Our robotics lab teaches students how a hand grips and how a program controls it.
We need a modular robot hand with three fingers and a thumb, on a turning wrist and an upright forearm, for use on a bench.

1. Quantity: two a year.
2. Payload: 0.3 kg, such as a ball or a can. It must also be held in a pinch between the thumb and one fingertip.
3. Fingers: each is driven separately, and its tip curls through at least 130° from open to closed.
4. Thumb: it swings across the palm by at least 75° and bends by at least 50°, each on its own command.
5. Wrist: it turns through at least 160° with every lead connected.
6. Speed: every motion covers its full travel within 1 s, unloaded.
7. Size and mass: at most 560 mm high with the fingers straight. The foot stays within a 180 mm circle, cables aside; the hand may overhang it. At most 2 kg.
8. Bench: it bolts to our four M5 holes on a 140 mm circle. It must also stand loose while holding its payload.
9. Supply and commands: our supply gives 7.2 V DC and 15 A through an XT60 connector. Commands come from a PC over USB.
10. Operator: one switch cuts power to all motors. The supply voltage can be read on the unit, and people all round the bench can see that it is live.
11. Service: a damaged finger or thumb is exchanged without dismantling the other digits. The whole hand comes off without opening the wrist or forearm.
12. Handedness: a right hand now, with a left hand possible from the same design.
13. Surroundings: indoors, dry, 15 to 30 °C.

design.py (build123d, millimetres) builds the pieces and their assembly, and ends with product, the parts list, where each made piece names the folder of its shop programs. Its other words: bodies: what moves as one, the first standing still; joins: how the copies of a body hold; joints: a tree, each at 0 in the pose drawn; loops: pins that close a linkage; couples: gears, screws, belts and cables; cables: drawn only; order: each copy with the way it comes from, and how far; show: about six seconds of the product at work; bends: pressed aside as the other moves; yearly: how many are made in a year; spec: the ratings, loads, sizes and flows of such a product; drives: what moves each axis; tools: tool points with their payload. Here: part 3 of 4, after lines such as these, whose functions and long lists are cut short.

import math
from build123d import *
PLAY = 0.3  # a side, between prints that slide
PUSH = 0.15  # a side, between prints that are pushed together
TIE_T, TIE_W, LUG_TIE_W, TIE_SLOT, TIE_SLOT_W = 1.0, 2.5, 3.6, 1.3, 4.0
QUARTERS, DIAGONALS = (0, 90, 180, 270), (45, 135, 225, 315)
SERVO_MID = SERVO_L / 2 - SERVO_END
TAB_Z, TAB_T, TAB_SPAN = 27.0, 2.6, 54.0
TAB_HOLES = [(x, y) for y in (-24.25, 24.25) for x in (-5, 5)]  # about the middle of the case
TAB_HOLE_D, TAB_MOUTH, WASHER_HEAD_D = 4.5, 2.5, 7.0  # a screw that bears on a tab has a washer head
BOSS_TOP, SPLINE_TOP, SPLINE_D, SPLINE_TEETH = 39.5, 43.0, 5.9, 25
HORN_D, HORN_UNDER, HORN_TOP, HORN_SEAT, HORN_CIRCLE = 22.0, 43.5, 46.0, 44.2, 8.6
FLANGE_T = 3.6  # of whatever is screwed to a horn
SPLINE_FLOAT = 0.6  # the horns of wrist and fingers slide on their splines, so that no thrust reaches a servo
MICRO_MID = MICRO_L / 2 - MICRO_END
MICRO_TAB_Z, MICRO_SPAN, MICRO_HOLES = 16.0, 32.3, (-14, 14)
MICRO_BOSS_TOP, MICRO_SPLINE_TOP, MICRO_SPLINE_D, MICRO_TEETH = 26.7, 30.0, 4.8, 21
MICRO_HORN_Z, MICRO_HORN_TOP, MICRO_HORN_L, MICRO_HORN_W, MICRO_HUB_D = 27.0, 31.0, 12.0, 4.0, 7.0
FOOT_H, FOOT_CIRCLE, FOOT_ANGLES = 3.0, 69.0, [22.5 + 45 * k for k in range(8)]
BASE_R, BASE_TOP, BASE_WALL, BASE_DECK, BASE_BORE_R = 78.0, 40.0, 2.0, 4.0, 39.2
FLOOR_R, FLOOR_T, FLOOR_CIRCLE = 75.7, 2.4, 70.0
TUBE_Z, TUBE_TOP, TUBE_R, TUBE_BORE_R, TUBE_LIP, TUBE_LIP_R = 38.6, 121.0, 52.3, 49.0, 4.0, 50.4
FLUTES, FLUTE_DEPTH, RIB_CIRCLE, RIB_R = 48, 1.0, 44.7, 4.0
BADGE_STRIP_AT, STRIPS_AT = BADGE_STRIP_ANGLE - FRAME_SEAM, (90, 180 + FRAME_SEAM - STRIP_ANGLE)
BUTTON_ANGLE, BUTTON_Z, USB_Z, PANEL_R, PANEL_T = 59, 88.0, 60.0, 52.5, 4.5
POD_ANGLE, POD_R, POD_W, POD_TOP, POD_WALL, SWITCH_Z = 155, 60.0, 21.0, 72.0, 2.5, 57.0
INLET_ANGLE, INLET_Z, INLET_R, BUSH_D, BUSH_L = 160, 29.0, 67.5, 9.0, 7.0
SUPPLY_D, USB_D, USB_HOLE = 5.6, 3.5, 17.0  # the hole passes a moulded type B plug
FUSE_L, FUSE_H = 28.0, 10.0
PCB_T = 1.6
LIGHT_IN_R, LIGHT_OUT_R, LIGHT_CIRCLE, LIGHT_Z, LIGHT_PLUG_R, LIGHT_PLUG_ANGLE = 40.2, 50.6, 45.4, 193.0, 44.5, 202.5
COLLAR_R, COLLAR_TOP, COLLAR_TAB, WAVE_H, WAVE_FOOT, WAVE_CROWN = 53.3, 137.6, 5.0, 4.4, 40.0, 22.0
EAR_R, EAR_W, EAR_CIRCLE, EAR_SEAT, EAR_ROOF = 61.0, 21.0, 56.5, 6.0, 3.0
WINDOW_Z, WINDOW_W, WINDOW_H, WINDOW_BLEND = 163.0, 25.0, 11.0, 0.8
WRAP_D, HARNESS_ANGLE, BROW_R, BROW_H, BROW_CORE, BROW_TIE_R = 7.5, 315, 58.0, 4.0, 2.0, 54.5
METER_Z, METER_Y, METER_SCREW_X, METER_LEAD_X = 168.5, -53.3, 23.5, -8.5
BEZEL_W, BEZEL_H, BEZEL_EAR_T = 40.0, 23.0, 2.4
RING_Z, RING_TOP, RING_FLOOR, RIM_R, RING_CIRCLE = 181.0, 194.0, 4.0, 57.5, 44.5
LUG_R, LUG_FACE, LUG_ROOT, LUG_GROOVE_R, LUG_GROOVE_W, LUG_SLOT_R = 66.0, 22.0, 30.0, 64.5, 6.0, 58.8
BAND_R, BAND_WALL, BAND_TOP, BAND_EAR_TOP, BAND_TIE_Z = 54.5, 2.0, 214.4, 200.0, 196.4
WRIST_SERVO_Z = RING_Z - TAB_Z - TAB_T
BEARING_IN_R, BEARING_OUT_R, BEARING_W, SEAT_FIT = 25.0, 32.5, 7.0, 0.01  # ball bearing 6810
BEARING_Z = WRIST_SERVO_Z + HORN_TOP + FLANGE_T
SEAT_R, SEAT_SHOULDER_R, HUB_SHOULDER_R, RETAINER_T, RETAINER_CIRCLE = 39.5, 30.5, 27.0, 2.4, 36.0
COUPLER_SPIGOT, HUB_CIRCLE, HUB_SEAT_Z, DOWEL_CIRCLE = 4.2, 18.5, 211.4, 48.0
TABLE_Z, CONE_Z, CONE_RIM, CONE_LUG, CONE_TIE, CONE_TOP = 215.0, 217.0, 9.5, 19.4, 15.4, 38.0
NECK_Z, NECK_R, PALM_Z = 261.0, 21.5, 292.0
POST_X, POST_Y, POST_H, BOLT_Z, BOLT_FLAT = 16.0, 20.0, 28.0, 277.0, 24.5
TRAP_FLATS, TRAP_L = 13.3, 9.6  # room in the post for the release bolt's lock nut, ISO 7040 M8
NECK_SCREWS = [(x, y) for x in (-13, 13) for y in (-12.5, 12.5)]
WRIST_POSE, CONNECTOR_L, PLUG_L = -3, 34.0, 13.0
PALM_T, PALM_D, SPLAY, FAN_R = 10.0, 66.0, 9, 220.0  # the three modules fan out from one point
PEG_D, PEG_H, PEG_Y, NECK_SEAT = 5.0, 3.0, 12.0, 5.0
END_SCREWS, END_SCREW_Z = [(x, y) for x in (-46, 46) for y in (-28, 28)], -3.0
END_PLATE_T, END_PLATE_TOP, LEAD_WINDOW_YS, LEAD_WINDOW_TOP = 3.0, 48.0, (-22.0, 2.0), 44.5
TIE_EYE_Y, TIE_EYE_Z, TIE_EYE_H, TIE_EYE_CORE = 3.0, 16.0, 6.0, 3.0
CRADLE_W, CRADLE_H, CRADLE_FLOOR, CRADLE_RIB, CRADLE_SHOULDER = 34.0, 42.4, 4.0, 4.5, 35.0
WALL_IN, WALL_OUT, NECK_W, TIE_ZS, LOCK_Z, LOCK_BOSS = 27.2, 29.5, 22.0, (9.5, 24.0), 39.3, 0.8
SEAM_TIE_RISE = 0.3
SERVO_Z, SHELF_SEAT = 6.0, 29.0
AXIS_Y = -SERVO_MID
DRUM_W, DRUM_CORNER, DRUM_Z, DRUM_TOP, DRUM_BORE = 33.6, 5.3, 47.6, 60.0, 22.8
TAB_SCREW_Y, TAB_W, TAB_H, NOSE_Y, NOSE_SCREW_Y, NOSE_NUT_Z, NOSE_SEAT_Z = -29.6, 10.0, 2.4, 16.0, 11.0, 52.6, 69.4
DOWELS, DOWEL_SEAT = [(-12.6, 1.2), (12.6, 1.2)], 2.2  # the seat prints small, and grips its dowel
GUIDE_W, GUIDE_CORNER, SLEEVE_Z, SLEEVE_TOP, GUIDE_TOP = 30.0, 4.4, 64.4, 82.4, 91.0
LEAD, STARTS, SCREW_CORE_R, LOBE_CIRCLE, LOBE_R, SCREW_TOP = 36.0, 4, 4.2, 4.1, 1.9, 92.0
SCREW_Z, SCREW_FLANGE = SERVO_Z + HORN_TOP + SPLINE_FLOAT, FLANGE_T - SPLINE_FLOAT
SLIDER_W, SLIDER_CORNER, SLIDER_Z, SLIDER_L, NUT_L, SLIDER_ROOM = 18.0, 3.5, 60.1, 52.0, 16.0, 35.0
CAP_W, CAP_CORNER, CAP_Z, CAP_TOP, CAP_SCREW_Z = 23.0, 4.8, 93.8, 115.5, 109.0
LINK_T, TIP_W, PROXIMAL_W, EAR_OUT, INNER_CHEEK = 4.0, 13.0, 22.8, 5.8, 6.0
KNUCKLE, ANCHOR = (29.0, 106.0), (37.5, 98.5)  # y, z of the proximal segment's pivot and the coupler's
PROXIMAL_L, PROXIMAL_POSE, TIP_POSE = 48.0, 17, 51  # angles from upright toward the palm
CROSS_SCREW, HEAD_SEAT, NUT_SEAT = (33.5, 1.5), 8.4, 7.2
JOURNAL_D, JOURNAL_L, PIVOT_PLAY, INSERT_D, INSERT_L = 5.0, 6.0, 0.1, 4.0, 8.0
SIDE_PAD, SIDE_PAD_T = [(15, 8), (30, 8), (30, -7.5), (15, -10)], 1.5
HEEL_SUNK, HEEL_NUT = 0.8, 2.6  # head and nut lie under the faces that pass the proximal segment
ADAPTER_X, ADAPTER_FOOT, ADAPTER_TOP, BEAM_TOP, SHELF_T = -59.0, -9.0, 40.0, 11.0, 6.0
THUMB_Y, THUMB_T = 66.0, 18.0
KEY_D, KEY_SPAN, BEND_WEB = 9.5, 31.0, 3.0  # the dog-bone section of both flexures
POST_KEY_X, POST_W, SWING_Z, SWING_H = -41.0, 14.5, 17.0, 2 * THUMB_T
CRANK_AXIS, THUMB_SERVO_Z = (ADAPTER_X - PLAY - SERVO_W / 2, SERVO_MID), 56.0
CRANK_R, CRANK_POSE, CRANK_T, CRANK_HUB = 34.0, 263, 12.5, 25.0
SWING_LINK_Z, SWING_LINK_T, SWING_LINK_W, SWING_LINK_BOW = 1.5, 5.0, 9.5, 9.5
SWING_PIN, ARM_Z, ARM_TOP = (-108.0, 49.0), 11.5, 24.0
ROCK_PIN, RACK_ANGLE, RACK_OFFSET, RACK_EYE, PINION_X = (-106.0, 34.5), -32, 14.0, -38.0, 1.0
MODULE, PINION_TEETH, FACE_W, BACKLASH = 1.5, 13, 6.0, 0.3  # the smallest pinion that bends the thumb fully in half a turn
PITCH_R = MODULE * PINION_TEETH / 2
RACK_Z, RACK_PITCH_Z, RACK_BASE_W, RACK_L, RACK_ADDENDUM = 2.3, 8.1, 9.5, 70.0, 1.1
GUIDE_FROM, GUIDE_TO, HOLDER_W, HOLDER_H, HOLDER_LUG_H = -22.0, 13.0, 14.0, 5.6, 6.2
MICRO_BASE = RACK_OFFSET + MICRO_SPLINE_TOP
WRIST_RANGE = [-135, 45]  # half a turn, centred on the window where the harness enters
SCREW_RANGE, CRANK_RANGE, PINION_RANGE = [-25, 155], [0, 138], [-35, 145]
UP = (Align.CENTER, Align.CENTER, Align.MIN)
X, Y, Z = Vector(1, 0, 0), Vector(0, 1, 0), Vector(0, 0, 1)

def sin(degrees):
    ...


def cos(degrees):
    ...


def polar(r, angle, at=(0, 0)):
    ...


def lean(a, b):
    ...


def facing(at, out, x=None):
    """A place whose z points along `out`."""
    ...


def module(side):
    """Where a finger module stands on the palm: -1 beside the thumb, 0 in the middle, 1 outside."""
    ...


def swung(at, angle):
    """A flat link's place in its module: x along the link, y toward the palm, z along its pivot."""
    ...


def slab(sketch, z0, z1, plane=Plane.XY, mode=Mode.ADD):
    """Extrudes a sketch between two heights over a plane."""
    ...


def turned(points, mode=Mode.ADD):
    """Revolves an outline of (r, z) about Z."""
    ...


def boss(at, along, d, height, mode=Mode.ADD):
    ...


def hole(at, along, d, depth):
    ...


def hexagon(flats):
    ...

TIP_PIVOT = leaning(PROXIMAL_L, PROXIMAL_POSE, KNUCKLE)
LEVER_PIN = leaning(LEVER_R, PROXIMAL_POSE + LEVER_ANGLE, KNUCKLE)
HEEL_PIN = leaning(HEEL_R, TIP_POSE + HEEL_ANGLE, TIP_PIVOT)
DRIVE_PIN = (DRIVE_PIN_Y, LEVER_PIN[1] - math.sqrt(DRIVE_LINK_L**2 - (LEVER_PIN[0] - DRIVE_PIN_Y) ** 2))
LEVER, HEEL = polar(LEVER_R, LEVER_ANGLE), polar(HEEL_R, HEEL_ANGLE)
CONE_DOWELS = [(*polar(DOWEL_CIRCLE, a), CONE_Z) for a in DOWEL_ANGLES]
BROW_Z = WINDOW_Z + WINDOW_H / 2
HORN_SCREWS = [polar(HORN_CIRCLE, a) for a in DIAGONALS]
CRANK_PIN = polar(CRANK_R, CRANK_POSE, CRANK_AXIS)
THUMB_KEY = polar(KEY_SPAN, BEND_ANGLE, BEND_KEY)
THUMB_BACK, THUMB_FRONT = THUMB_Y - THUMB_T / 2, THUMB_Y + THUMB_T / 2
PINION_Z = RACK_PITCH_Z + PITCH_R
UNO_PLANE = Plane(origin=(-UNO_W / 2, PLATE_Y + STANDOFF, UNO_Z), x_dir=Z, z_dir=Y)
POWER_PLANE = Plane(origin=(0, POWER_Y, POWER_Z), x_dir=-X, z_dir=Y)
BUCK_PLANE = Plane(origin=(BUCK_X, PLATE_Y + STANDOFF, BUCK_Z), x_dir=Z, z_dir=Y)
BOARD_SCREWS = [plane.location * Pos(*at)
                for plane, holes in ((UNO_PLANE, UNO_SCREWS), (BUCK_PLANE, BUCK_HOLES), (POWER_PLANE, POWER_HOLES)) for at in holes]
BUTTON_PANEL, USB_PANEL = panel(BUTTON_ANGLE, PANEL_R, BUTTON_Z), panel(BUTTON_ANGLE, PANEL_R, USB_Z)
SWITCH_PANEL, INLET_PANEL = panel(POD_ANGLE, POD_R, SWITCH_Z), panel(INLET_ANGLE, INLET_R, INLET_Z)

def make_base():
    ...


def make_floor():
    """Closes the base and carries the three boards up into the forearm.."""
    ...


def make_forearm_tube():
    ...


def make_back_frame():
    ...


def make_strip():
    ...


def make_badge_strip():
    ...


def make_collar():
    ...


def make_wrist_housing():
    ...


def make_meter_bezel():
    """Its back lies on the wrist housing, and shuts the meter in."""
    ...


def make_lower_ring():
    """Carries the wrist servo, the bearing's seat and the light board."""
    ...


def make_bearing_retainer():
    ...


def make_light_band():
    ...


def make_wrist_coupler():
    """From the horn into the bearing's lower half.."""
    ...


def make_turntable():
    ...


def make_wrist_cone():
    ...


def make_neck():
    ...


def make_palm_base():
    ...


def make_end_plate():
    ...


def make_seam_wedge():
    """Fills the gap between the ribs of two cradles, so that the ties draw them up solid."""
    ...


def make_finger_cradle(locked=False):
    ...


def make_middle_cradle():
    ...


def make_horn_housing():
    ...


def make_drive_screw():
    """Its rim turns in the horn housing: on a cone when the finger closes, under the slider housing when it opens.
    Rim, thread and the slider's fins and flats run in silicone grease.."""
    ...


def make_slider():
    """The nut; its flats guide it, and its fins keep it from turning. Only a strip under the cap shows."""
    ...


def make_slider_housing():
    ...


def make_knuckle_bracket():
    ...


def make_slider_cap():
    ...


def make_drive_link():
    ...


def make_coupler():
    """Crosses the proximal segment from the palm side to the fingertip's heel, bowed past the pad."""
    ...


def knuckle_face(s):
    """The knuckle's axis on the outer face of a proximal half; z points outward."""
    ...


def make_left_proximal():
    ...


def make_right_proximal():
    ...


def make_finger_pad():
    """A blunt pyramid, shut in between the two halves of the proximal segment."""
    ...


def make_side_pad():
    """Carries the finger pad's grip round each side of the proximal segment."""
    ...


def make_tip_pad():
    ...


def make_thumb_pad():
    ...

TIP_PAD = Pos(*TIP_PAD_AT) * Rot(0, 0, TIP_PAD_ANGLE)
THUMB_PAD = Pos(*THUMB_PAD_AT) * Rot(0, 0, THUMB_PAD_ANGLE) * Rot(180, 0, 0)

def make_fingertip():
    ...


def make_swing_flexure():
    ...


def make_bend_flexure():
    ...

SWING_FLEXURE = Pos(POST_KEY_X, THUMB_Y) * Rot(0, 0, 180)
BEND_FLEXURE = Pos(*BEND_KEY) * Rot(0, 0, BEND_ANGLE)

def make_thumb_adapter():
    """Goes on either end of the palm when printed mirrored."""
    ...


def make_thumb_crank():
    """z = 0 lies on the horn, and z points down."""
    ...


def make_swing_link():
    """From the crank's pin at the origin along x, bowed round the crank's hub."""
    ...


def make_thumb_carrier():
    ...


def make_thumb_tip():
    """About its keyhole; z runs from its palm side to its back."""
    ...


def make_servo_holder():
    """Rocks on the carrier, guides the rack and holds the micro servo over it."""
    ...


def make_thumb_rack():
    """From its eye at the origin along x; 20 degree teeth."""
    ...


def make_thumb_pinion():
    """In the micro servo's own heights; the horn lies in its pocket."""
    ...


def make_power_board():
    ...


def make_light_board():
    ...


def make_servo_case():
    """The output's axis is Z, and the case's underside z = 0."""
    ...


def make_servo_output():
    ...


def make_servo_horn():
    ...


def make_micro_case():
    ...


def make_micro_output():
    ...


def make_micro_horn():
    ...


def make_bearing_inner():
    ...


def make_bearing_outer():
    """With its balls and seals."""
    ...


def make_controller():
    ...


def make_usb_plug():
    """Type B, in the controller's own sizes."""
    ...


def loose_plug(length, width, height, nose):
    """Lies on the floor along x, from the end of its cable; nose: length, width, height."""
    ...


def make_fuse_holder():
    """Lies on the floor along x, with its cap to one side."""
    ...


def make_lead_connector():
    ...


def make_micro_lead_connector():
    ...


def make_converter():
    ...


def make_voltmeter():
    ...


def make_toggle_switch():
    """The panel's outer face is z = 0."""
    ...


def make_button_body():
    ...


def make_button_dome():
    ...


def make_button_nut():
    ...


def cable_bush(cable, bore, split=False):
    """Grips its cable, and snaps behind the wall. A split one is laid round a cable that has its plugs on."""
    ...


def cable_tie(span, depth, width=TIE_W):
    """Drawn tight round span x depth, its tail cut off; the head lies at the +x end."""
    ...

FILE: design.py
def harness_tie(core, width):
    """Round the harness, which runs along z, and the core of an eye on its +x side; the head lies toward +y."""
    r = WRAP_D / 2
    with BuildPart() as p:
        with BuildSketch():
            for grown, mode in ((TIE_T, Mode.ADD), (0, Mode.SUBTRACT)):
                Circle(r + grown, mode=mode)
                Rectangle(r + core + grown, WRAP_D + 2 * grown, align=(Align.MIN, Align.CENTER), mode=mode)
        extrude(amount=width / 2, both=True)
        with BuildSketch():
            with Locations((0, r + 2.7)):
                RectangleRounded(4.4, 4.4, 0.8)
        extrude(amount=width / 2 + 1, both=True)
    return p.part


def screw(d, length, head, point=0.3, recess=None):
    """head: its outline of (r, z) from the shank outward; recess: across flats of a key's socket, or None for a cross."""
    top = head[-1][1]
    tip = d / 2 - point if point < 1 else 0.3
    with BuildPart() as p:
        turned([(0, -length), (tip, -length), (d / 2, point - length), (d / 2, head[0][1]), *head, (0, top)])
        if recess:
            slab(hexagon(recess), top - 0.4 * d, top, mode=Mode.SUBTRACT)
        else:
            for size in ((d, 0.25 * d), (0.25 * d, d)):
                with Locations((0, 0, top - 0.4 * d)):
                    Box(*size, d, align=UP, mode=Mode.SUBTRACT)
    return p.part


def pan_screw(d, length, across, high, point=0.3):
    return screw(d, length, [(across / 2, 0), (across / 2, 0.55 * high), (across / 3, high)], point)


def tapping(length, d=2.9):
    return pan_screw(d, length, 1.9 * d, 0.83 * d, 0.8 * d)


def washer_head_tapping(length, d=2.9):
    r = WASHER_HEAD_D / 2
    return screw(d, length, [(r, 0), (r, 0.6), (2.6, 0.6), (2.6, 1.3), (1.8, 2.4)], 0.8 * d)


def cap_screw(length):
    return screw(3, length, [(2.75, 0), (2.75, 2.7), (2.5, 3)], recess=2.5)


def button_screw(length, d=3, across=5.7, key=2):
    r = across / 2
    return screw(d, length, [(r, 0), (r, 0.08 * d), (0.9 * r, 0.22 * d), (0.7 * r, 0.42 * d), (0.45 * r, 0.55 * d)], recess=key)


def countersunk_screw(length):
    return screw(3, length, [(1.51, -1.85), (3.35, 0)], recess=2)


def nut(d=3, flats=5.5, high=2.4, collar=0.0):
    with BuildPart() as p:
        slab(hexagon(flats), 0, high)
        if collar:
            r = flats / 2 - d / 20
            turned([(0, high), (r, high), (r, high + collar - 0.4), (r - 0.4, high + collar), (0, high + collar)])
        hole((0, 0, 0), Z, d, high + collar)
    return p.part


def dowel(d, length, edge=None):
    with BuildPart() as p:
        Cylinder(d / 2, length, align=UP)
        chamfer(p.edges().filter_by(GeomType.CIRCLE), edge or d / 10)
    return p.part


def make_knuckle_sleeve():
    with BuildPart() as p:
        add(dowel(JOURNAL_D, JOURNAL_L, 0.2))
        hole((0, 0, 0), Z, 3.1, JOURNAL_L)
    return p.part


def make_knuckle_insert():
    with BuildPart() as p:
        boss((0, 0, 0), -Z, INSERT_D, INSERT_L)
        hole((0, 0, 0), -Z, 3, INSERT_L)
    return p.part


def make_rubber_foot():
    with BuildPart() as p:
        turned([(0, -FOOT_H), (5.05, -FOOT_H), (6, 0), (0, 0)])
    return p.part


# ================================================================ where everything stands
WRIST = Rot(0, 0, WRIST_POSE)
PALM = WRIST * Pos(0, 0, PALM_Z)
FINGERS = [PALM * module(side) for side in (-1, 0, 1)]
INDEX, MIDDLE, OUTER = FINGERS
SERVOS = [f * Pos(0, AXIS_Y, SERVO_Z) for f in FINGERS]
PROXIMALS = [f * swung(KNUCKLE, PROXIMAL_POSE) for f in FINGERS]
KNUCKLE_FACES = [place * knuckle_face(s) for place in PROXIMALS for s in (1, -1)]
TIPS = [f * swung(TIP_PIVOT, TIP_POSE) for f in FINGERS]
WRIST_SERVO = Pos(0, 0, WRIST_SERVO_Z)
THUMB_SERVO = PALM * facing((*CRANK_AXIS, THUMB_SERVO_Z), -Z, X)
OUTPUTS = [*SERVOS, THUMB_SERVO * Rot(0, 0, -CRANK_POSE), WRIST * WRIST_SERVO]  # three fingers, thumb, wrist
HORNS = [place * Pos(0, 0, 0 if k == 3 else SPLINE_FLOAT) for k, place in enumerate(OUTPUTS)]
FLANGE_TOPS = [place * Pos(0, 0, HORN_TOP + (SCREW_FLANGE if k < 3 else FLANGE_T)) for k, place in enumerate(HORNS)]
CRANK = OUTPUTS[3] * Pos(0, 0, HORN_TOP)
SWING_LINK = PALM * Pos(*CRANK_PIN, SWING_LINK_Z) * Rot(0, 0, 90 - lean(CRANK_PIN, SWING_PIN))
THUMB_FACE = PALM * Plane.XZ.offset(-THUMB_FRONT).location
THUMB = THUMB_FACE * Pos(*THUMB_KEY)
HOLDER = THUMB_FACE * Pos(*ROCK_PIN, THUMB_T + PLAY) * Rot(0, 0, RACK_ANGLE)
RACK = HOLDER * Pos(RACK_EYE, RACK_OFFSET)
MICRO = HOLDER * facing((PINION_X, MICRO_BASE, PINION_Z), -Y, Z)
METER = facing((0, METER_Y, METER_Z), -Y, X)
HOST_PLUG, SUPPLY_END = Pos(116, 16) * Rot(0, 0, -30), Pos(-96, -14) * Rot(0, 0, -88)
FUSE_HOLDER, SUPPLY_PLUG = SUPPLY_END * Pos(14, -4), SUPPLY_END * Pos(FUSE_L + 24, 0)
# The two longest leads on 7.2 V have two extensions each, which meet beside the wrap
LOOP_CONNECTORS = {"index": Pos(66.5, -48, 249) * Rot(-50, 0, 0), "thumb": Pos(53, -67, 189) * Rot(0, 14, 0)}
# Each of the hand's five leads has its release plug, which is joined outside and then pushed in through the window
CONNECTORS = {name: facing((x, -8, z), Y, X) for name, x, z in (("thumb", 17, 153), ("index", 17, 160), ("middle", 26, 153),
                                                                ("outer", 26, 160), ("micro", 26, 167))}
HAND_TIE = OUTER * facing((CRADLE_W / 2 + END_PLATE_T + TIE_EYE_H + WRAP_D / 2, TIE_EYE_Y, TIE_EYE_Z), -Z, -X)
WINDOW_TIE = Rot(0, 0, HARNESS_ANGLE) * facing((BROW_TIE_R, 0, BROW_Z - WRAP_D / 2), -X, Z)
DOWN = Rot(180, 0, 0)


def tie_at(frame, x0, x1, z, front):
    """A tie round the ribs from x0 to x1, with its head at x1."""
    return frame * facing(((x0 + x1) / 2, front * (PALM_D / 2 - TIE_DEPTH / 2), z), Z * (front if x1 > x0 else -front),
                          X if x1 > x0 else -X)


TIE_DEPTH = PALM_D / 2 - WALL_OUT - TIE_SLOT
RIB_X = CRADLE_W / 2 - CRADLE_RIB
SEAMS = [PALM * module(side / 2) for side in (-1, 1)]
# Each servo's lead is cut to end in a plug between the cradles, so that a digit comes off alone; extensions go on from there
PALM_CONNECTORS = {name: frame * facing((x, -run * CONNECTOR_L / 2, z), run * Y, Z)
                   for name, frame, x, z, run in (("index", SEAMS[0], 0, 9.5, 1), ("middle", SEAMS[1], 0, 9.5, 1),
                                                  ("outer", OUTER, 13.4, 9.5, 1), ("thumb", SEAMS[0], 0, 19, -1),
                                                  ("micro", SEAMS[1], 0, 19, -1))}
SEAM_HALF = [((FAN_R + z + SEAM_TIE_RISE + TIE_W / 2) * sin(SPLAY / 2) - RIB_X) / cos(SPLAY / 2) for z in TIE_ZS]
ADAPTER_EDGE = [(ADAPTER_X + (FAN_R + z - TIE_W / 2) * sin(SPLAY)) / cos(SPLAY) for z in TIE_ZS]
END_EDGE = CRADLE_W / 2 + END_PLATE_T
OUTER_UNDER = (FAN_R - PALM_T - TIE_W / 2 * sin(SPLAY)) / cos(SPLAY) - FAN_R


def seam_ties(k):
    """The heads lie on the middle cradle at the back, and on the outer ones in front."""
    return [tie_at(seam, -side * front * SEAM_HALF[k], side * front * SEAM_HALF[k], TIE_ZS[k] + SEAM_TIE_RISE, front)
            for seam, side in zip(SEAMS, (-1, 1)) for front in (-1, 1)]


def base_ties(frames, under):
    return [f * facing((0, front * (PALM_D / 2 - TIE_DEPTH / 2), (under + CRADLE_FLOOR) / 2), -front * X, Z) for f in frames
            for front in (-1, 1)]


def lug_ties(frame, low, high):
    return [frame * Rot(0, 0, a) * facing(((LUG_SLOT_R + LUG_GROOVE_R) / 2, 0, (low + high) / 2), Y, Z) for a in QUARTERS]


def circle_of(r, z, angles, frame=Location()):
    return [frame * Pos(*polar(r, a), z) for a in angles]


def on_fingers(at, out, x=None):
    return [f * facing(at, out, x) for f in FINGERS]

if __name__ == "__main__":
    strip, cradle, horn_housing, drive_screw, slider = make_strip(), make_finger_cradle(), make_horn_housing(), make_drive_screw(), make_slider()
    slider_housing, bracket, cap, drive_link, coupler = make_slider_housing(), make_knuckle_bracket(), make_slider_cap(), make_drive_link(), make_coupler()
    left, right, finger_pad, fingertip, tip_pad = make_left_proximal(), make_right_proximal(), make_finger_pad(), make_fingertip(), make_tip_pad()
    servo_case, servo_shaft, horn, foot = make_servo_case(), make_servo_output(), make_servo_horn(), make_rubber_foot()
    swing_flexure, seam_wedge, knuckle_sleeve = make_swing_flexure(), make_seam_wedge(), make_knuckle_sleeve()
    knuckle_insert, side_pad = make_knuckle_insert(), make_side_pad()
    washer_head9, micro_connector = washer_head_tapping(9.5), make_micro_lead_connector()
    st9, st13, st16, st19, small8 = tapping(9.5), tapping(13), tapping(16), tapping(19), tapping(8, 2.2)
    cap16, cap18, cap20, cap30 = (cap_screw(length) for length in (16, 18, 20, 30))
    button12, button14, sunk12, connector = button_screw(12), button_screw(14), countersunk_screw(12), make_lead_connector()
    pan_m3, pan_m2 = pan_screw(3, 6, 5.6, 2.4), pan_screw(2, 6, 4, 1.6)
    plain_nut, lock_nut, dowel2, dowel3 = nut(), nut(collar=1.6), dowel(2, 6), dowel(3, 8)
    low_tie, high_tie = (cable_tie(2 * half, TIE_DEPTH) for half in SEAM_HALF)
    low_edge_tie, high_edge_tie = (cable_tie(-x - RIB_X, TIE_DEPTH) for x in ADAPTER_EDGE)
    middle_tie, outer_tie, end_tie = cable_tie(PALM_T + CRADLE_FLOOR,
                                               TIE_DEPTH), cable_tie(CRADLE_FLOOR - OUTER_UNDER,
                                                                     TIE_DEPTH), cable_tie(END_EDGE - RIB_X, TIE_DEPTH)
    cone_tie = cable_tie(CONE_Z + CONE_TIE - TABLE_Z, LUG_GROOVE_R - LUG_SLOT_R, LUG_TIE_W)
    band_tie = cable_tie(BAND_TIE_Z - RING_Z - 1.2, LUG_GROOVE_R - LUG_SLOT_R + PUSH, LUG_TIE_W)  # the lower ring prints a little full

    assembly = Compound(children=[
        # base and forearm
        Location() * make_base(),  # Base-1
        Location() * make_floor(),  # Floor-1
        *[place * foot for place in circle_of(FOOT_CIRCLE, FOOT_H, FOOT_ANGLES)],  # Rubber foot
        *[place * DOWN * st9 for place in circle_of(FLOOR_CIRCLE, FOOT_H, QUARTERS)],  # Floor screw
        Location() * make_forearm_tube(),  # Forearm tube-1
        *[place * DOWN * st9 for place in circle_of(RIB_CIRCLE, BASE_TOP - BASE_DECK, QUARTERS)],  # Tube screw
        Location() * make_back_frame(),  # Back frame-1
        *[Rot(0, 0, a) * strip for a in STRIPS_AT],  # Strip
        Rot(0, 0, BADGE_STRIP_AT) * make_badge_strip(),  # Badge strip-1
        SWITCH_PANEL.location * make_toggle_switch(),  # Stop switch-1
        SWITCH_PANEL.location * nut(10, 16, 5),  # Switch nut-1
        BUTTON_PANEL.location * make_button_body(),  # Grip button-1
        BUTTON_PANEL.location * make_button_dome(),  # Button dome-1
        BUTTON_PANEL.location * Pos(0, 0, -PANEL_T) * DOWN * make_button_nut(),  # Button nut-1
        USB_PANEL.location * cable_bush(USB_D, USB_HOLE, split=True),  # USB cable bush-1
        INLET_PANEL.location * cable_bush(SUPPLY_D, BUSH_D),  # Supply cable bush-1
        UNO_PLANE.location * make_controller(),  # Controller-1
        UNO_PLANE.location * make_usb_plug(),  # USB plug-1
        HOST_PLUG * loose_plug(24, 16, 8, (12, 12, 4.5)),  # Host plug-1
        SUPPLY_PLUG * loose_plug(16, 15.5, 8, (8, 13.5, 6.3)),  # Supply plug-1
        FUSE_HOLDER * make_fuse_holder(),  # Main fuse-1
        *[place * connector for places in (LOOP_CONNECTORS, CONNECTORS, PALM_CONNECTORS)
          for name, place in places.items() if name != "micro"],  # Lead connector
        *[places["micro"] * micro_connector for places in (CONNECTORS, PALM_CONNECTORS)],  # Micro lead connector
        POWER_PLANE.location * make_power_board(),  # Power board-1
        BUCK_PLANE.location * make_converter(),  # Converter-1
        *[place * Pos(0, 0, PCB_T) * st9 for place in BOARD_SCREWS],  # Board screw
        # wrist
        Location() * make_collar(),  # Collar-1
        *[place * st13 for place in circle_of(RIB_CIRCLE, TUBE_TOP + COLLAR_TAB, QUARTERS)],  # Collar screw
        Location() * make_wrist_housing(),  # Wrist housing-1
        *[place * button12 for place in circle_of(EAR_CIRCLE, COLLAR_TOP + EAR_SEAT, QUARTERS)],  # Lug screw
        *[Rot(0, 0, a) * Pos(EAR_CIRCLE, 0, COLLAR_TOP - EAR_ROOF) * DOWN * plain_nut for a in QUARTERS],  # Lug nut
        WINDOW_TIE * harness_tie(BROW_CORE, LUG_TIE_W),  # Window tie-1
        METER * make_voltmeter(),  # Voltmeter-1
        METER * make_meter_bezel(),  # Meter bezel-1
        *[METER * Pos(x, 0, BEZEL_EAR_T) * st9 for x in (-METER_SCREW_X, METER_SCREW_X)],  # Bezel screw
        Location() * make_lower_ring(),  # Lower ring-1
        *[place * st13 for place in circle_of(RING_CIRCLE, RING_Z + RING_FLOOR, QUARTERS)],  # Ring screw
        *[WRIST_SERVO * Pos(x, y + SERVO_MID, TAB_Z) * DOWN * washer_head9 for x, y in TAB_HOLES],  # Wrist servo screw
        Pos(0, 0, BEARING_Z) * make_bearing_outer(),  # Bearing outer ring-1
        Pos(0, 0, BEARING_Z) * make_bearing_inner(),  # Bearing inner ring-1
        Pos(0, 0, BEARING_Z + BEARING_W) * make_bearing_retainer(),  # Bearing retainer-1
        *[place * st9 for place in circle_of(RETAINER_CIRCLE, BEARING_Z + BEARING_W + RETAINER_T, DIAGONALS)],  # Retainer screw
        Pos(0, 0, LIGHT_Z) * make_light_board(),  # Light board-1
        *[place * st9 for place in circle_of(LIGHT_CIRCLE, LIGHT_Z + PCB_T, DIAGONALS)],  # Light board screw
        Location() * make_light_band(),  # Light band-1
        *[place * band_tie for place in lug_ties(Location(), RING_Z + 1.2, BAND_TIE_Z)],  # Band tie
        HORNS[4] * Pos(0, 0, HORN_TOP) * make_wrist_coupler(),  # Wrist coupler-1
        WRIST * make_turntable(),  # Turntable-1
        *[place * st13 for place in circle_of(HUB_CIRCLE, HUB_SEAT_Z, QUARTERS, WRIST)],  # Hub screw
        *[WRIST * Pos(at) * Pos(0, 0, -2.8) * dowel3 for at in CONE_DOWELS],  # Cone dowel
        WRIST * make_wrist_cone(),  # Wrist cone-1
        *[place * cone_tie for place in lug_ties(WRIST, TABLE_Z, CONE_Z + CONE_TIE)],  # Cone tie
        # standard servos: three fingers, thumb, wrist
        *[place * servo_case for place in (*SERVOS, THUMB_SERVO, WRIST_SERVO)],  # Servo
        *[place * servo_shaft for place in OUTPUTS],  # Servo output
        *[place * horn for place in HORNS],  # Horn
        HORNS[3] * Pos(0, 0, HORN_SEAT) * pan_m3,  # Horn screw, thread lock-1
        *[place * Pos(*at) * pan_m2 for place in FLANGE_TOPS for at in HORN_SCREWS],  # Flange screw, thread lock
        # palm
        WRIST * make_neck(),  # Neck-1
        WRIST * facing((-BOLT_FLAT, 0, BOLT_Z), -X) * button_screw(80, 8, 14, 5),  # Release bolt-1
        WRIST * facing((-TRAP_L / 2, 0, BOLT_Z), X, Z) * nut(8, 13, 6.8, 2.4),  # Release nut-1
        PALM * make_palm_base(),  # Palm base-1
        *[PALM * Pos(*at, NECK_SEAT) * st13 for at in NECK_SCREWS],  # Neck screw
        OUTER * make_end_plate(),  # End plate-1
        HAND_TIE * harness_tie(TIE_EYE_CORE, TIE_W),  # Harness tie-1
        *[seam * Rot(0, 0, a) * seam_wedge for seam in SEAMS for a in (0, 180)],  # Seam wedge
        *[place * low_tie for place in seam_ties(0)],  # Lower seam tie
        *[place * high_tie for place in seam_ties(1)],  # Upper seam tie
        *[place * middle_tie for place in base_ties([MIDDLE], -PALM_T)],  # Middle base tie
        *[place * outer_tie for place in base_ties([INDEX, OUTER], OUTER_UNDER)],  # Outer base tie
        *[tie_at(INDEX, ADAPTER_EDGE[0], -RIB_X, TIE_ZS[0], front) * low_edge_tie for front in (-1, 1)],  # Lower adapter tie
        *[tie_at(INDEX, ADAPTER_EDGE[1], -RIB_X, TIE_ZS[1], front) * high_edge_tie for front in (-1, 1)],  # Upper adapter tie
        *[tie_at(OUTER, END_EDGE, RIB_X, TIE_ZS[k], front) * end_tie for k, front in ((0, -1), (0, 1), (1, 1))],  # End plate tie
        # fingers
        *[f * cradle for f in (INDEX, OUTER)],  # Finger cradle
        MIDDLE * make_middle_cradle(),  # Middle cradle-1
        MIDDLE * facing((0, -WALL_OUT - LOCK_BOSS, LOCK_Z), -Y) * small8,  # Cradle screw-1
        *[f * horn_housing for f in FINGERS],  # Horn housing
        *[f * Pos(*at, SHELF_SEAT) * DOWN * st16 for f in FINGERS for at in TAB_HOLES],  # Finger servo screw
        *[place * Pos(0, 0, HORN_TOP) * drive_screw for place in HORNS[:3]],  # Drive screw
        *[f * Pos(0, AXIS_Y, SLIDER_Z) * slider for f in FINGERS],  # Slider
        *[f * Pos(*at, DRUM_TOP - 3.2) * dowel2 for f in FINGERS for at in DOWELS],  # Housing dowel
        *[f * slider_housing for f in FINGERS],  # Slider housing
        *[place * small8 for place in on_fingers((0, TAB_SCREW_Y, DRUM_TOP + TAB_H), Z)],  # Tab screw
        *[f * bracket for f in FINGERS],  # Knuckle bracket
        *[place * cap20 for place in on_fingers((0, NOSE_SCREW_Y, NOSE_SEAT_Z), Z)],  # Bracket screw, thread lock
        *[place * plain_nut for place in on_fingers((0, NOSE_SCREW_Y, NOSE_NUT_Z), -Z, Y)],  # Bracket nut
        *[f * cap for f in FINGERS],  # Slider cap
        *[place * st13 for place in on_fingers((0, AXIS_Y + CAP_W / 2, CAP_SCREW_Z), Y)],  # Cap screw
        *[f * swung(DRIVE_PIN, lean(DRIVE_PIN, LEVER_PIN)) * drive_link for f in FINGERS],  # Drive link
        *[place * cap16 for place in on_fingers((-EAR_OUT, *DRIVE_PIN), -X)],  # Drive pin
        *[place * lock_nut for place in on_fingers((EAR_OUT, *DRIVE_PIN), X)],  # Drive pin nut
        *[f * swung(ANCHOR, lean(ANCHOR, HEEL_PIN)) * coupler for f in FINGERS],  # Coupler
        *[place * cap18 for place in on_fingers((-INNER_CHEEK, *ANCHOR), -X)],  # Anchor pin
        *[place * lock_nut for place in on_fingers((INNER_CHEEK, *ANCHOR), X)],  # Anchor pin nut
        *[place * left for place in PROXIMALS],  # Left proximal
        *[place * right for place in PROXIMALS],  # Right proximal
        *[place * finger_pad for place in PROXIMALS],  # Finger pad
        *[place * Pos(0, 0, s * (PROXIMAL_W + SIDE_PAD_T) / 2) * side_pad for place in PROXIMALS for s in (1, -1)],  # Side pad
        *[place * knuckle_insert for place in KNUCKLE_FACES],  # Knuckle insert
        *[place * knuckle_sleeve for place in KNUCKLE_FACES],  # Knuckle sleeve
        *[place * Pos(0, 0, JOURNAL_L) * button14 for place in KNUCKLE_FACES],  # Knuckle pin, thread lock
        *[place * Pos(*LEVER, PROXIMAL_W / 2) * cap30 for place in PROXIMALS],  # Lever pin
        *[place * facing((*LEVER, -PROXIMAL_W / 2), -Z, X) * lock_nut for place in PROXIMALS],  # Lever pin nut
        *[place * Pos(*CROSS_SCREW, HEAD_SEAT) * cap20 for place in PROXIMALS],  # Cross screw
        *[place * facing((*CROSS_SCREW, -NUT_SEAT), -Z, X) * lock_nut for place in PROXIMALS],  # Cross screw nut
        *[place * facing((PROXIMAL_L, 0, -PROXIMAL_W / 2), -Z, X) * cap30 for place in PROXIMALS],  # Tip pin
        *[place * Pos(PROXIMAL_L, 0, PROXIMAL_W / 2) * lock_nut for place in PROXIMALS],  # Tip pin nut
        *[place * fingertip for place in TIPS],  # Fingertip
        *[place * TIP_PAD * tip_pad for place in TIPS],  # Fingertip pad
        *[place * Pos(*HEEL, TIP_W / 2 - HEEL_SUNK) * sunk12 for place in TIPS],  # Heel pin, thread lock
        *[place * facing((*HEEL, HEEL_NUT - TIP_W / 2), -Z, X) * plain_nut for place in TIPS],  # Heel pin nut
        # thumb
        PALM * make_thumb_adapter(),  # Thumb adapter-1
        *[PALM * Pos(*at, END_SCREW_Z) * DOWN * small8 for at in END_SCREWS[:2]],  # Adapter screw
        *[THUMB_SERVO * Pos(x, y + SERVO_MID, TAB_Z) * DOWN * washer_head9 for x, y in TAB_HOLES],  # Thumb servo screw
        CRANK * make_thumb_crank(),  # Thumb crank-1
        CRANK * Pos(CRANK_R, 0, 0) * DOWN * countersunk_screw(16),  # Crank pin-1
        CRANK * facing((CRANK_R, 0, CRANK_T - 2.2), Z, X) * lock_nut,  # Crank pin nut-1
        SWING_LINK * make_swing_link(),  # Swing link-1
        PALM * Pos(*SWING_PIN, ARM_TOP) * button_screw(25),  # Swing pin-1
        SWING_LINK * facing((math.dist(CRANK_PIN, SWING_PIN), 0, SWING_LINK_T - 1.6), -Z, X) * lock_nut,  # Swing pin nut-1
        *[PALM * SWING_FLEXURE * Pos(0, 0, z) * swing_flexure for z in (SWING_Z, SWING_Z + THUMB_T)],  # Swing flexure
        PALM * make_thumb_carrier(),  # Thumb carrier-1
        THUMB_FACE * BEND_FLEXURE * make_bend_flexure(),  # Bend flexure-1
        THUMB * make_thumb_tip(),  # Thumb tip-1
        THUMB * Pos(0, 0, THUMB_T / 2) * THUMB_PAD * make_thumb_pad(),  # Thumb pad-1
        HOLDER * make_servo_holder(),  # Servo holder-1
        HOLDER * Pos(0, 0, HOLDER_LUG_H + 0.2) * st19,  # Rock pin-1
        RACK * make_thumb_rack(),  # Thumb rack-1
        RACK * Pos(0, 0, RACK_PITCH_Z + RACK_ADDENDUM + 0.2) * st19,  # Rack pin-1
        MICRO * make_micro_case(),  # Micro servo-1
        MICRO * make_micro_output(),  # Micro servo output-1
        *[MICRO * Pos(0, MICRO_MID + y, MICRO_TAB_Z) * DOWN * small8 for y in MICRO_HOLES],  # Micro servo screw
        MICRO * make_micro_horn(),  # Micro horn-1
        MICRO * make_thumb_pinion(),  # Thumb pinion-1
        MICRO * Pos(0, 0, MICRO_HORN_Z + FACE_W) * pan_screw(2, 8, 4, 1.6),  # Pinion screw-1
    ])


# ================================================================ the product
def spot(frame, *at):
    return [round(v, 3) for v in (frame * Pos(*at)).position]


def way(frame, along):
    return [round(v, 5) for v in (frame * Pos(along)).position - frame.position]


def copies(name, last, first=1):
    return [f"{name}-{k}" for k in range(first, last + 1)]


def each(name, n, per):
    """The copies that belong to the n-th servo or finger."""
    return copies(name, n * per, (n - 1) * per + 1)


def one(n, *names):
    return [f"{name}-{n}" for name in names]


def put(what, along, travel, frame=Location(), **more):
    return {"put": [what] if isinstance(what, str) else what, "from": way(frame, along), "travel": travel, **more}


def tied(names):
    return {"put": names, "in_place": "tied"}


BLUE, NAVY, WHITE, GREY, BLACK = "#2b9bd6 plastic", "#1f3c9c plastic", "#ebe9e6 plastic", "#85858a plastic", "#1b1b1e plastic"
PRINTS = {
    NAVY: ["Base", "Floor", "Strip", "Badge strip", "Collar", "Meter bezel", "Turntable", "Wrist coupler", "End plate"],
    WHITE: ["Back frame", "Wrist housing", "Lower ring", "Bearing retainer", "Wrist cone", "Horn housing", "Knuckle bracket",
            "Slider cap", "Drive link", "Left proximal", "Right proximal",
            "Thumb carrier", "Servo holder"],
    BLUE: ["Palm base", "Finger cradle", "Middle cradle", "Slider", "Slider housing", "Coupler", "Fingertip", "Thumb adapter",
           "Thumb crank", "Swing link", "Thumb tip", "Thumb rack", "Thumb pinion"],
    BLACK: ["Forearm tube", "Drive screw", "Seam wedge"],
    GREY: ["Neck"],
    "#c4c2ff plastic": ["Light band"],  # unpigmented, and takes this colour from its LEDs
}
RUBBERS = ["Finger pad", "Side pad", "Fingertip pad", "Thumb pad", "Swing flexure", "Bend flexure"]
FASTENERS = {
    "TAPPING 2.9x9.5": ["Floor screw", "Tube screw", "Board screw", "Retainer screw", "Light board screw"],
    "TAPPING 2.9x13": ["Collar screw", "Ring screw", "Hub screw", "Neck screw", "Cap screw"],
    "TAPPING 2.9x16": ["Finger servo screw"],
    "TAPPING 2.9x19": ["Rock pin", "Rack pin"],
    "TAPPING 2.2x8": ["Micro servo screw", "Tab screw", "Adapter screw"],
    "ISO7045 M2x6": ["Flange screw, thread lock"],
    "ISO7045 M2x8": ["Pinion screw"],
    "ISO7045 M3x6": ["Horn screw, thread lock"],
    "ISO7380 M3x12": ["Lug screw"],
    "ISO7380 M3x14": ["Knuckle pin, thread lock"],
    "ISO7380 M3x25": ["Swing pin"],
    "ISO4762 M3x20": ["Bracket screw, thread lock", "Cross screw"],
    "ISO10642 M3x12": ["Heel pin, thread lock"],
    "ISO10642 M3x16": ["Crank pin"],
    "ISO4032 M3": ["Lug nut", "Bracket nut", "Heel pin nut"],
    "ISO7040 M8": ["Release nut"],
    "ISO10511 M3": ["Cross screw nut", "Swing pin nut", "Crank pin nut"],
    "ISO2338 2x6": ["Housing dowel"],
    "ISO2338 3x8": ["Cone dowel"],
}
BLACK_FASTENERS = {"Cradle screw": "TAPPING 2.2x8", "Bezel screw": "TAPPING 2.9x9.5", "Drive pin": "ISO4762 M3x16",
                   "Anchor pin": "ISO4762 M3x18", "Lever pin": "ISO4762 M3x30", "Tip pin": "ISO4762 M3x30",
                   "Drive pin nut": "ISO10511 M3", "Anchor pin nut": "ISO10511 M3", "Lever pin nut": "ISO10511 M3",
                   "Tip pin nut": "ISO10511 M3", "Switch nut": "ISO4035 M10x0.75"}
STANDARD = "standard hobby servo MG996R, 4.8 to 7.2 V, 1.1 N m stall, 2.5 A, metal gears, potentiometer"
MICRO_SERVO = "micro hobby servo SG90, 5 V, 0.18 N m stall, 0.7 A, potentiometer"
BEARING, BUTTON = "ball bearing 6810-2RS, 50 x 65 x 7", "push button 16 mm, momentary, 24 V 1 A"


def bought(name, finish, material, grams, *threads):
    return {"bought": name, "finish": finish, "material": material, "grams": grams,
            **({"threads": list(threads)} if threads else {})}


def threaded(d, pitch, z0, z1, at=(0, 0), male=False):
    return {"male": male, "d": d, "pitch": pitch, "from": [*at, z0], "to": [*at, z1]}


def folder(name):
    return name.lower().replace(" ", "_")


PIECES = {
    **{name: {"folder": folder(name), "material": "PLA", "finish": finish} for finish, names in PRINTS.items() for name in names},
    **{name: {"folder": folder(name), "material": "rubber EPDM", "finish": "black rubber"} for name in RUBBERS},
    **{name: {"folder": folder(name), "material": "FR4", "finish": "green plastic"} for name in ("Power board", "Light board")},
    **{name: {"bought": size, "finish": "zinc steel"} for size, names in FASTENERS.items() for name in names},
    **{name: {"bought": size, "finish": "blackened steel"} for name, size in BLACK_FASTENERS.items()},
    **{name: bought("cable tie 2.5 x 100", "white plastic", "PA6", 0.1)
       for name in ("Lower seam tie", "Upper seam tie", "Middle base tie", "Outer base tie", "Lower adapter tie",
                    "Upper adapter tie", "Harness tie")},
    **{name: bought("cable tie 3.6 x 140", "white plastic", "PA6", 0.3) for name in ("Band tie", "Cone tie")},
    "Window tie": bought("releasable cable tie 3.6 x 140", "white plastic", "PA6", 0.3),
    "Rubber foot": {"bought": "FOOT 12x3"},
    "End plate tie": bought("cable tie 2.5 x 100, black", "black plastic", "PA6", 0.1),
    "Release bolt": bought("button head socket screw M8 x 80, threaded to the head", "zinc steel", "bolt steel 23MnB4", 30,
                           threaded(8, 1.25, 0, -80, male=True)),
    **{name: bought("washer-head tapping screw 2.9 x 9.5, head 7 mm", "zinc steel", "cold-heading steel C10C", 0.8,
                    threaded(2.9, -1.3, 0, -9.5, male=True)) for name in ("Wrist servo screw", "Thumb servo screw")},
    "Knuckle insert": {"bought": "INSERT M3x8"},
    "Knuckle sleeve": bought("spacer sleeve for M3, 5 x 6", "steel", "stainless steel 303", 0.6),
    "Servo": bought(STANDARD, "#38383c plastic", "ABS", 52),
    "Servo output": bought(STANDARD, "brass", "brass C360", 3, threaded(3, 0.5, SPLINE_TOP, SPLINE_TOP - 6)),
    "Horn": bought("servo disc horn, 25 teeth, 22 mm", "aluminium", "aluminium 6061-T6", 2.7,
                   *(threaded(2, 0.4, HORN_TOP, HORN_UNDER, at) for at in HORN_SCREWS)),
    "Micro servo": bought(MICRO_SERVO, "#2a34b4 plastic", "PC", 8.5),
    "Micro servo output": bought(MICRO_SERVO, "white plastic", "acetal (POM)", 0.5,
                                 threaded(2, 0.4, MICRO_SPLINE_TOP, MICRO_SPLINE_TOP - 6)),
    "Micro horn": bought("micro servo horn, 21 teeth, two arms, trimmed to 12 mm", "white plastic", "PA6", 0.2),
    "Bearing outer ring": bought(BEARING, "steel", "bearing steel 100Cr6", 31),
    "Bearing inner ring": bought(BEARING, "steel", "bearing steel 100Cr6", 21),
    "Controller": bought("Arduino Uno R3 controller board, 5 V", "#0f7c8a plastic", "FR4", 25),
    "Converter": bought("LM2596 step-down converter module, 3 A, set to 5 V", "#1c4fb0 plastic", "FR4", 11),
    "Voltmeter": bought("LED voltmeter 0.36 in, blue, 4.5 to 30 V", "#141a78 plastic", "ABS", 6),
    "Stop switch": bought("toggle switch, one pole, 15 A at 12 V DC", "black paint", "brass C360", 14,
                          threaded(10, 0.75, -POD_WALL, 7, male=True)),
    "Grip button": bought(BUTTON, "black plastic", "PA6", 5, threaded(16, 1, 0, -12, male=True)),
    "Button dome": bought(BUTTON, "#1c2cb0 plastic", "PC", 1),
    "Button nut": bought("panel nut M16 x 1", "black plastic", "PA6", 0.4, threaded(16, 1, 0, 3)),
    "USB plug": bought("USB type B plug, moulded on its cable", "white plastic", "PVC", 5),
    "Host plug": bought("USB type A plug, moulded on its cable", "white plastic", "PVC", 5),
    "Supply plug": bought("XT60 plug, keyed, 30 A", "yellow plastic", "PA6", 4),
    "Main fuse": bought("in-line holder with mini blade fuse, 7.5 A, 32 V", "black plastic", "PVC", 6),
    "Lead connector": bought("servo plug and keyed socket, 3 pins", "#303033 plastic", "PA6", 1),
    "Micro lead connector": bought("wire-to-wire plug and keyed socket, 3 pins at 2 mm, 2 A", "#303033 plastic", "PA6", 1),
    "USB cable bush": bought("split strain relief bush for 3.5 mm cable, 17 mm hole", "black rubber", "rubber", 2.8),
    "Supply cable bush": bought("strain relief bush for 5.6 mm cable", "black rubber", "rubber", 0.6),
}


def horn_screw(n):
    """Only the thumb's horn has one; the others are shut in by their bearings."""
    return one(1, "Horn screw, thread lock") if n == 4 else []


def output_parts(n):
    return [*one(n, "Servo output", "Horn"), *horn_screw(n), *each("Flange screw, thread lock", n, 4)]


def horn_steps(n, driven):
    """With the servo driven to this pose, the horn goes on the spline, and the driven piece on the horn."""
    frame = OUTPUTS[n - 1]
    return [put(f"Horn-{n}", Z, 25, frame), *(put(name, Z, 25, frame) for name in horn_screw(n)), put(driven, Z, 25, frame),
            put(each("Flange screw, thread lock", n, 4), Z, 45, frame)]


CRADLES = ["Finger cradle-1", "Middle cradle-1", "Finger cradle-2"]
SEAM_TIES = copies("Lower seam tie", 4) + copies("Upper seam tie", 4)
ADAPTER_TIES = copies("Lower adapter tie", 2) + copies("Upper adapter tie", 2)
BASE_TIES = [*copies("Outer base tie", 2), *copies("Middle base tie", 2), *copies("Outer base tie", 4, 3)]
BODIES = {
    "forearm": ["Base-1"],
    "palm": [*output_parts(5), *one(1, "Wrist coupler", "Bearing inner ring", "Turntable", "Wrist cone", "Neck", "Release bolt",
                                    "Release nut", "Palm base", "End plate", "Harness tie", "Cradle screw", "Thumb adapter"),
             *copies("Hub screw", 4), *copies("Cone dowel", 2), *copies("Cone tie", 4), *copies("Neck screw", 4),
             *copies("Adapter screw", 2), *SEAM_TIES,
             *ADAPTER_TIES, *BASE_TIES, *copies("End plate tie", 3), *CRADLES, *copies("Seam wedge", 4),
             *copies("Lead connector", 10, 7), "Micro lead connector-2",
             *copies("Servo", 4), *copies("Finger servo screw", 12), *copies("Thumb servo screw", 4), *copies("Housing dowel", 6),
             *(c for n in (1, 2, 3) for c in one(n, "Horn housing", "Slider housing", "Tab screw", "Knuckle bracket",
                                                 "Bracket screw, thread lock", "Bracket nut", "Anchor pin", "Anchor pin nut"))],
    "thumb crank": [*output_parts(4), *one(1, "Thumb crank", "Crank pin", "Crank pin nut")],
    "swing link": one(1, "Swing link", "Swing pin", "Swing pin nut"),
    "thumb carrier": [*one(1, "Thumb carrier", "Bend flexure", "Rock pin"), *copies("Swing flexure", 2)],
    "thumb tip": one(1, "Thumb tip", "Thumb pad", "Rack pin"),
    "servo holder": [*one(1, "Servo holder", "Micro servo"), *copies("Micro servo screw", 2)],
    "thumb pinion": one(1, "Micro servo output", "Micro horn", "Thumb pinion", "Pinion screw"),
    "thumb rack": ["Thumb rack-1"],
}


def hinge(name, on, moves, frame, at, axis, span=None, **more):
    return {"name": name, "type": "hinge", "on": on, "moves": moves, "at": spot(frame, *at), "axis": way(frame, axis),
            **({"range": span} if span else {}), **more}


def slide(name, on, moves, frame, at, axis, span):
    return {**hinge(name, on, moves, frame, at, axis, span), "type": "slide"}


def pin(a, b, frame, at, axis):
    return {"between": [a, b], "at": spot(frame, *at), "axis": way(frame, axis)}


def drive(joint, n):
    """Peak is the stall torque; a hobby servo has no lasting rating, so about a third of it is taken."""
    return {"joint": joint, "by": one(n, "Servo", "Servo output"), "rated": 0.4, "peak": 1.1, "speed": 400}


RACK_RATIO = math.radians(PITCH_R)

JOINTS = [
    hinge("wrist", "forearm", "palm", WRIST, (0, 0, BEARING_Z + BEARING_W / 2), Z, WRIST_RANGE),
    hinge("thumb crank", "palm", "thumb crank", CRANK, (0, 0, 0), Z, CRANK_RANGE),
    hinge("swing link", "thumb crank", "swing link", SWING_LINK, (0, 0, SWING_LINK_T / 2), Z),
    # Each flexure bends along its waist or web, and is taken as a hinge at its middle
    hinge("thumb swing", "palm", "thumb carrier", PALM * SWING_FLEXURE, (KEY_SPAN / 2, 0, SWING_Z + SWING_H / 2), -Z,
          flexes="Swing flexure-1"),
    hinge("thumb bend", "thumb carrier", "thumb tip", THUMB_FACE * BEND_FLEXURE, (KEY_SPAN / 2, 0, THUMB_T / 2), -Z,
          flexes="Bend flexure-1"),
    hinge("holder rock", "thumb carrier", "servo holder", HOLDER, (0, 0, HOLDER_LUG_H / 2), -Z),
    hinge("thumb pinion", "servo holder", "thumb pinion", MICRO, (0, 0, MICRO_BOSS_TOP), -Z, PINION_RANGE),
    slide("thumb rack", "servo holder", "thumb rack", HOLDER, (0, RACK_OFFSET, RACK_Z + 2), -X,
          [a * RACK_RATIO for a in PINION_RANGE]),
]
LOOPS = [pin("swing link", "thumb carrier", PALM, (*SWING_PIN, ARM_Z), Z),
         pin("thumb rack", "thumb tip", RACK, (0, 0, RACK_Z + 3), Z)]
COUPLES = [{"follows": "thumb rack", "drive": "thumb pinion", "ratio": RACK_RATIO, "between": ["Thumb rack-1", "Thumb pinion-1"]}]
DRIVES = [drive("wrist", 5), drive("thumb crank", 4), {"joint": "thumb pinion", "by": ["Micro servo-1", "Micro servo output-1"],
                                                       "rated": 0.07, "peak": 0.18, "speed": 500}]
JOINS = [
    *(["Forearm tube-1", name, "glue"] for name in ("Back frame-1", "Strip-1", "Strip-2",
                                                    "Badge strip-1")),
    *([name, "Floor-1", "glue"] for name in copies("Rubber foot", len(FOOT_ANGLES))),
    ["USB plug-1", "Controller-1", "press"],  # held by its socket's springs
    ["USB cable bush-1", "Forearm tube-1", "snap"], ["Supply cable bush-1", "Base-1", "snap"],
    *([tie, held, "tie"] for tie in copies("Band tie", 4) for held in ("Lower ring-1", "Light band-1")),
    *([tie, held, "tie"] for tie in copies("Cone tie", 4) for held in ("Turntable-1", "Wrist cone-1")),
    *([tie, held, "tie"] for k, tie in enumerate(SEAM_TIES) for held in (CRADLES[1], CRADLES[k % 4 // 2 * 2])),
    *([tie, f"Seam wedge-{k % 4 + 1}", "tie"] for k, tie in enumerate(SEAM_TIES)),
    *([tie, held, "tie"] for k, tie in enumerate(BASE_TIES) for held in ("Palm base-1", CRADLES[k // 2])),
    *([tie, held, "tie"] for tie in ADAPTER_TIES for held in ("Thumb adapter-1", CRADLES[0])),
    *([tie, held, "tie"] for tie in copies("End plate tie", 3) for held in ("End plate-1", CRADLES[2])),
    ["Harness tie-1", "End plate-1", "tie"], ["Window tie-1", "Wrist housing-1", "tie"],
    ["Swing flexure-1", "Thumb adapter-1", "press"], *([name, "Thumb carrier-1", "press"] for name in copies("Swing flexure", 2)),
    ["Bend flexure-1", "Thumb carrier-1", "press"], ["Bend flexure-1", "Thumb tip-1", "press"],
    ["Thumb pad-1", "Thumb tip-1", "glue"], ["Swing flexure-2", "Swing flexure-1", "glue"],
]
FINGER_NAMES, FINGER_GROUPS = ("index", "middle", "outer"), []
for n, (name, f, proximal) in enumerate(zip(FINGER_NAMES, FINGERS, PROXIMALS), 1):
    BODIES |= {
        f"{name} screw": [*output_parts(n), f"Drive screw-{n}"],
        f"{name} slider": one(n, "Slider", "Slider cap", "Cap screw", "Drive pin", "Drive pin nut"),
        f"{name} drive link": one(n, "Drive link"),
        f"{name} proximal": [*one(n, "Left proximal", "Right proximal", "Finger pad", "Lever pin", "Lever pin nut", "Cross screw",
                                  "Cross screw nut", "Tip pin", "Tip pin nut"),
                             *each("Side pad", n, 2), *each("Knuckle insert", n, 2), *each("Knuckle sleeve", n, 2),
                             *each("Knuckle pin, thread lock", n, 2)],
        f"{name} fingertip": one(n, "Fingertip", "Fingertip pad", "Heel pin, thread lock", "Heel pin nut"),
        f"{name} coupler": one(n, "Coupler"),
    }
    JOINTS += [
        hinge(f"{name} screw", "palm", f"{name} screw", f, (0, AXIS_Y, SCREW_Z), -Z, SCREW_RANGE),
        slide(f"{name} slider", "palm", f"{name} slider", f, (0, AXIS_Y, SLEEVE_TOP), Z, [a * LEAD / 360 for a in SCREW_RANGE]),
        hinge(f"{name} drive link", f"{name} slider", f"{name} drive link", f, (0, *DRIVE_PIN), -X),
        hinge(f"{name} knuckle", "palm", f"{name} proximal", f, (0, *KNUCKLE), -X),
        hinge(f"{name} tip", f"{name} proximal", f"{name} fingertip", f, (0, *TIP_PIVOT), -X),
        hinge(f"{name} coupler", "palm", f"{name} coupler", f, (0, *ANCHOR), -X),
    ]
    LOOPS += [pin(f"{name} drive link", f"{name} proximal", f, (0, *LEVER_PIN), X),
              pin(f"{name} coupler", f"{name} fingertip", f, (0, *HEEL_PIN), X)]
    COUPLES += [{"follows": f"{name} slider", "drive": f"{name} screw", "ratio": LEAD / 360,
                 "between": one(n, "Slider", "Drive screw"), "starts": STARTS}]
    DRIVES += [drive(f"{name} screw", n)]
    JOINS += [[*one(n, "Fingertip pad", "Fingertip"), "glue"],
              *([copy, half, how] for piece, how in (("Knuckle insert", "press"), ("Side pad", "glue"))
                for copy, half in zip(each(piece, n, 2), one(n, "Left proximal", "Right proximal")))]
    FINGER_GROUPS += [
        {"group": f"{name} proximal", "steps": [
            {"put": one(n, "Right proximal")}, put(f"Finger pad-{n}", Z, 12, proximal), put(f"Left proximal-{n}", Z, 15, proximal),
            put(f"Cross screw nut-{n}", -Z, 8, proximal), put(f"Cross screw-{n}", Z, 25, proximal),
            put([f"Knuckle insert-{2 * n - 1}", f"Side pad-{2 * n - 1}"], Z, 10, proximal),
            put([f"Knuckle insert-{2 * n}", f"Side pad-{2 * n}"], -Z, 10, proximal)]},
        {"group": f"{name} fingertip", "steps": [{"put": one(n, "Fingertip")},
                                                 put(f"Fingertip pad-{n}", Y, 10, TIPS[n - 1] * TIP_PAD),
                                                 put(f"Heel pin nut-{n}", X, 6, f)]},
        {"group": f"{name} finger", "steps": [
            # The servo slides in from the cradle's open side, with its lead under the shelf
            {"put": [CRADLES[n - 1]]}, put(one(n, "Servo", "Servo output"), X, 30, f), put(f"Horn housing-{n}", Z, 20, f),
            # The servo is screwed fast once the drive screw's rim has centred the horn housing on it
            *horn_steps(n, f"Drive screw-{n}"), put(each("Finger servo screw", n, 4), -Z, 50, f),
            put(f"Bracket nut-{n}", Y, 20, f),
            put(f"Slider-{n}", Z, 36, f, lead=LEAD, at=spot(f, 0, AXIS_Y, 0)),
            put(each("Housing dowel", n, 2), Z, 10, f), put(f"Slider housing-{n}", Z, 55, f), put(f"Tab screw-{n}", Z, 15, f),
            put(f"Knuckle bracket-{n}", Z, 50, f), put(f"Bracket screw, thread lock-{n}", Z, 30, f),
            put(f"Slider cap-{n}", Z, 30, f), put(f"Cap screw-{n}", Y, 16, f),
            put(f"Drive link-{n}", Z, 30, f), put(f"Drive pin-{n}", -X, 20, f), put(f"Drive pin nut-{n}", X, 8, f),
            put(f"Coupler-{n}", Z, 20, f), put(f"Anchor pin-{n}", -X, 25, f), put(f"Anchor pin nut-{n}", X, 14, f),
            put(f"@{name} proximal", X, 65, proximal), put(f"Knuckle sleeve-{2 * n - 1}", -X, 10, f),
            put(f"Knuckle sleeve-{2 * n}", X, 10, f), put(f"Knuckle pin, thread lock-{2 * n - 1}", -X, 15, f),
            put(f"Knuckle pin, thread lock-{2 * n}", X, 15, f),
            put(f"Lever pin-{n}", -X, 35, f), put(f"Lever pin nut-{n}", X, 10, f),
            put(f"@{name} fingertip", X, 30, proximal), put(f"Heel pin, thread lock-{n}", -X, 20, f), put(f"Tip pin-{n}", X, 35, f),
            put(f"Tip pin nut-{n}", -X, 10, f)]},
    ]

PLUG_GATE = Vector(36, -8, WINDOW_Z + 2)  # from here a plug runs straight out through the window
ORDER = [
    {"put": ["Base-1"]}, put("Forearm tube-1", Z, 10), put(copies("Tube screw", 4), -Z, 45),
    put("Back frame-1", -Y, 60), put("Strip-1", Y, 10), put("Strip-2", -X, 15), put("Badge strip-1", X, 10),
    put("Supply cable bush-1", Z, 12, INLET_PANEL.location),
    put("Stop switch-1", -Z, 35, SWITCH_PANEL.location), put("Switch nut-1", Z, 25, SWITCH_PANEL.location),
    put(["Grip button-1", "Button dome-1"], Z, 30, BUTTON_PANEL.location), put("Button nut-1", -Z, 25, BUTTON_PANEL.location),
    # The USB plug comes in through its hole in the tube and out through the base; the split bush closes the hole afterwards
    {"group": "electronics", "steps": [
        {"put": ["Floor-1"]}, put(["Controller-1", "Converter-1"], Y, 25), put(copies("Board screw", 5), Y, 20),
        put("Power board-1", Y, 12), put(copies("Board screw", 9, 6), Y, 20), put("USB plug-1", -Z, 11),
        put(copies("Rubber foot", len(FOOT_ANGLES)), -Z, 5)]},
    put("@electronics", -Z, 152), put(copies("Floor screw", 4), -Z, 12), put("USB cable bush-1", Z, 12, USB_PANEL.location),
    put("Collar-1", Z, 20), put(copies("Collar screw", 4), Z, 30), put("Wrist housing-1", Z, 10),
    *(put(f"Lug nut-{k}", X, 10, Rot(0, 0, a)) for k, a in enumerate(QUARTERS, 1)), put(copies("Lug screw", 4), Z, 50),
    {"group": "meter", "steps": [{"put": ["Meter bezel-1"]}, put("Voltmeter-1", Y, 12)]}, put("@meter", -Y, 15),
    put(copies("Bezel screw", 2), -Y, 15),
    # The five sockets for the hand are left hanging out of their window. The servo is screwed fast last, where the bearing has centred it
    {"group": "wrist drive", "steps": [
        {"put": ["Lower ring-1"]}, put(one(5, "Servo", "Servo output"), -Z, 20), *horn_steps(5, "Wrist coupler-1"),
        put(["Bearing outer ring-1", "Bearing inner ring-1"], Z, 12), put("Bearing retainer-1", Z, 5),
        put(copies("Retainer screw", 4), Z, 12), put(copies("Wrist servo screw", 4), -Z, 40)]},
    put("@wrist drive", Z, 35), put(copies("Ring screw", 4), Z, 35),
    put("Light board-1", Z, 25), put(copies("Light board screw", 4), Z, 30), put("Light band-1", Z, 22),
    tied(copies("Band tie", 4)),
    put("Turntable-1", Z, 12), put(copies("Hub screw", 4), Z, 20), put(copies("Cone dowel", 2), Z, 10), put("Wrist cone-1", Z, 10),
    tied(copies("Cone tie", 4)), put("Release nut-1", Z, 25),
    *FINGER_GROUPS,
    {"group": "thumb drive", "steps": [
        {"put": ["Servo holder-1"]}, put("Thumb rack-1", -X, 60, HOLDER),
        put(["Micro servo-1", "Micro servo output-1"], Y, 15, HOLDER), put(copies("Micro servo screw", 2), Y, 25, HOLDER),
        put("Micro horn-1", -Y, 25, HOLDER), put("Thumb pinion-1", -Y, 25, HOLDER), put("Pinion screw-1", -Y, 25, HOLDER)]},
    {"group": "crank and link", "steps": [{"put": ["Thumb crank-1"]}, put("Swing link-1", -X, 25, PALM),
                                          put("Crank pin nut-1", -Z, 8), put("Crank pin-1", Z, 18)]},
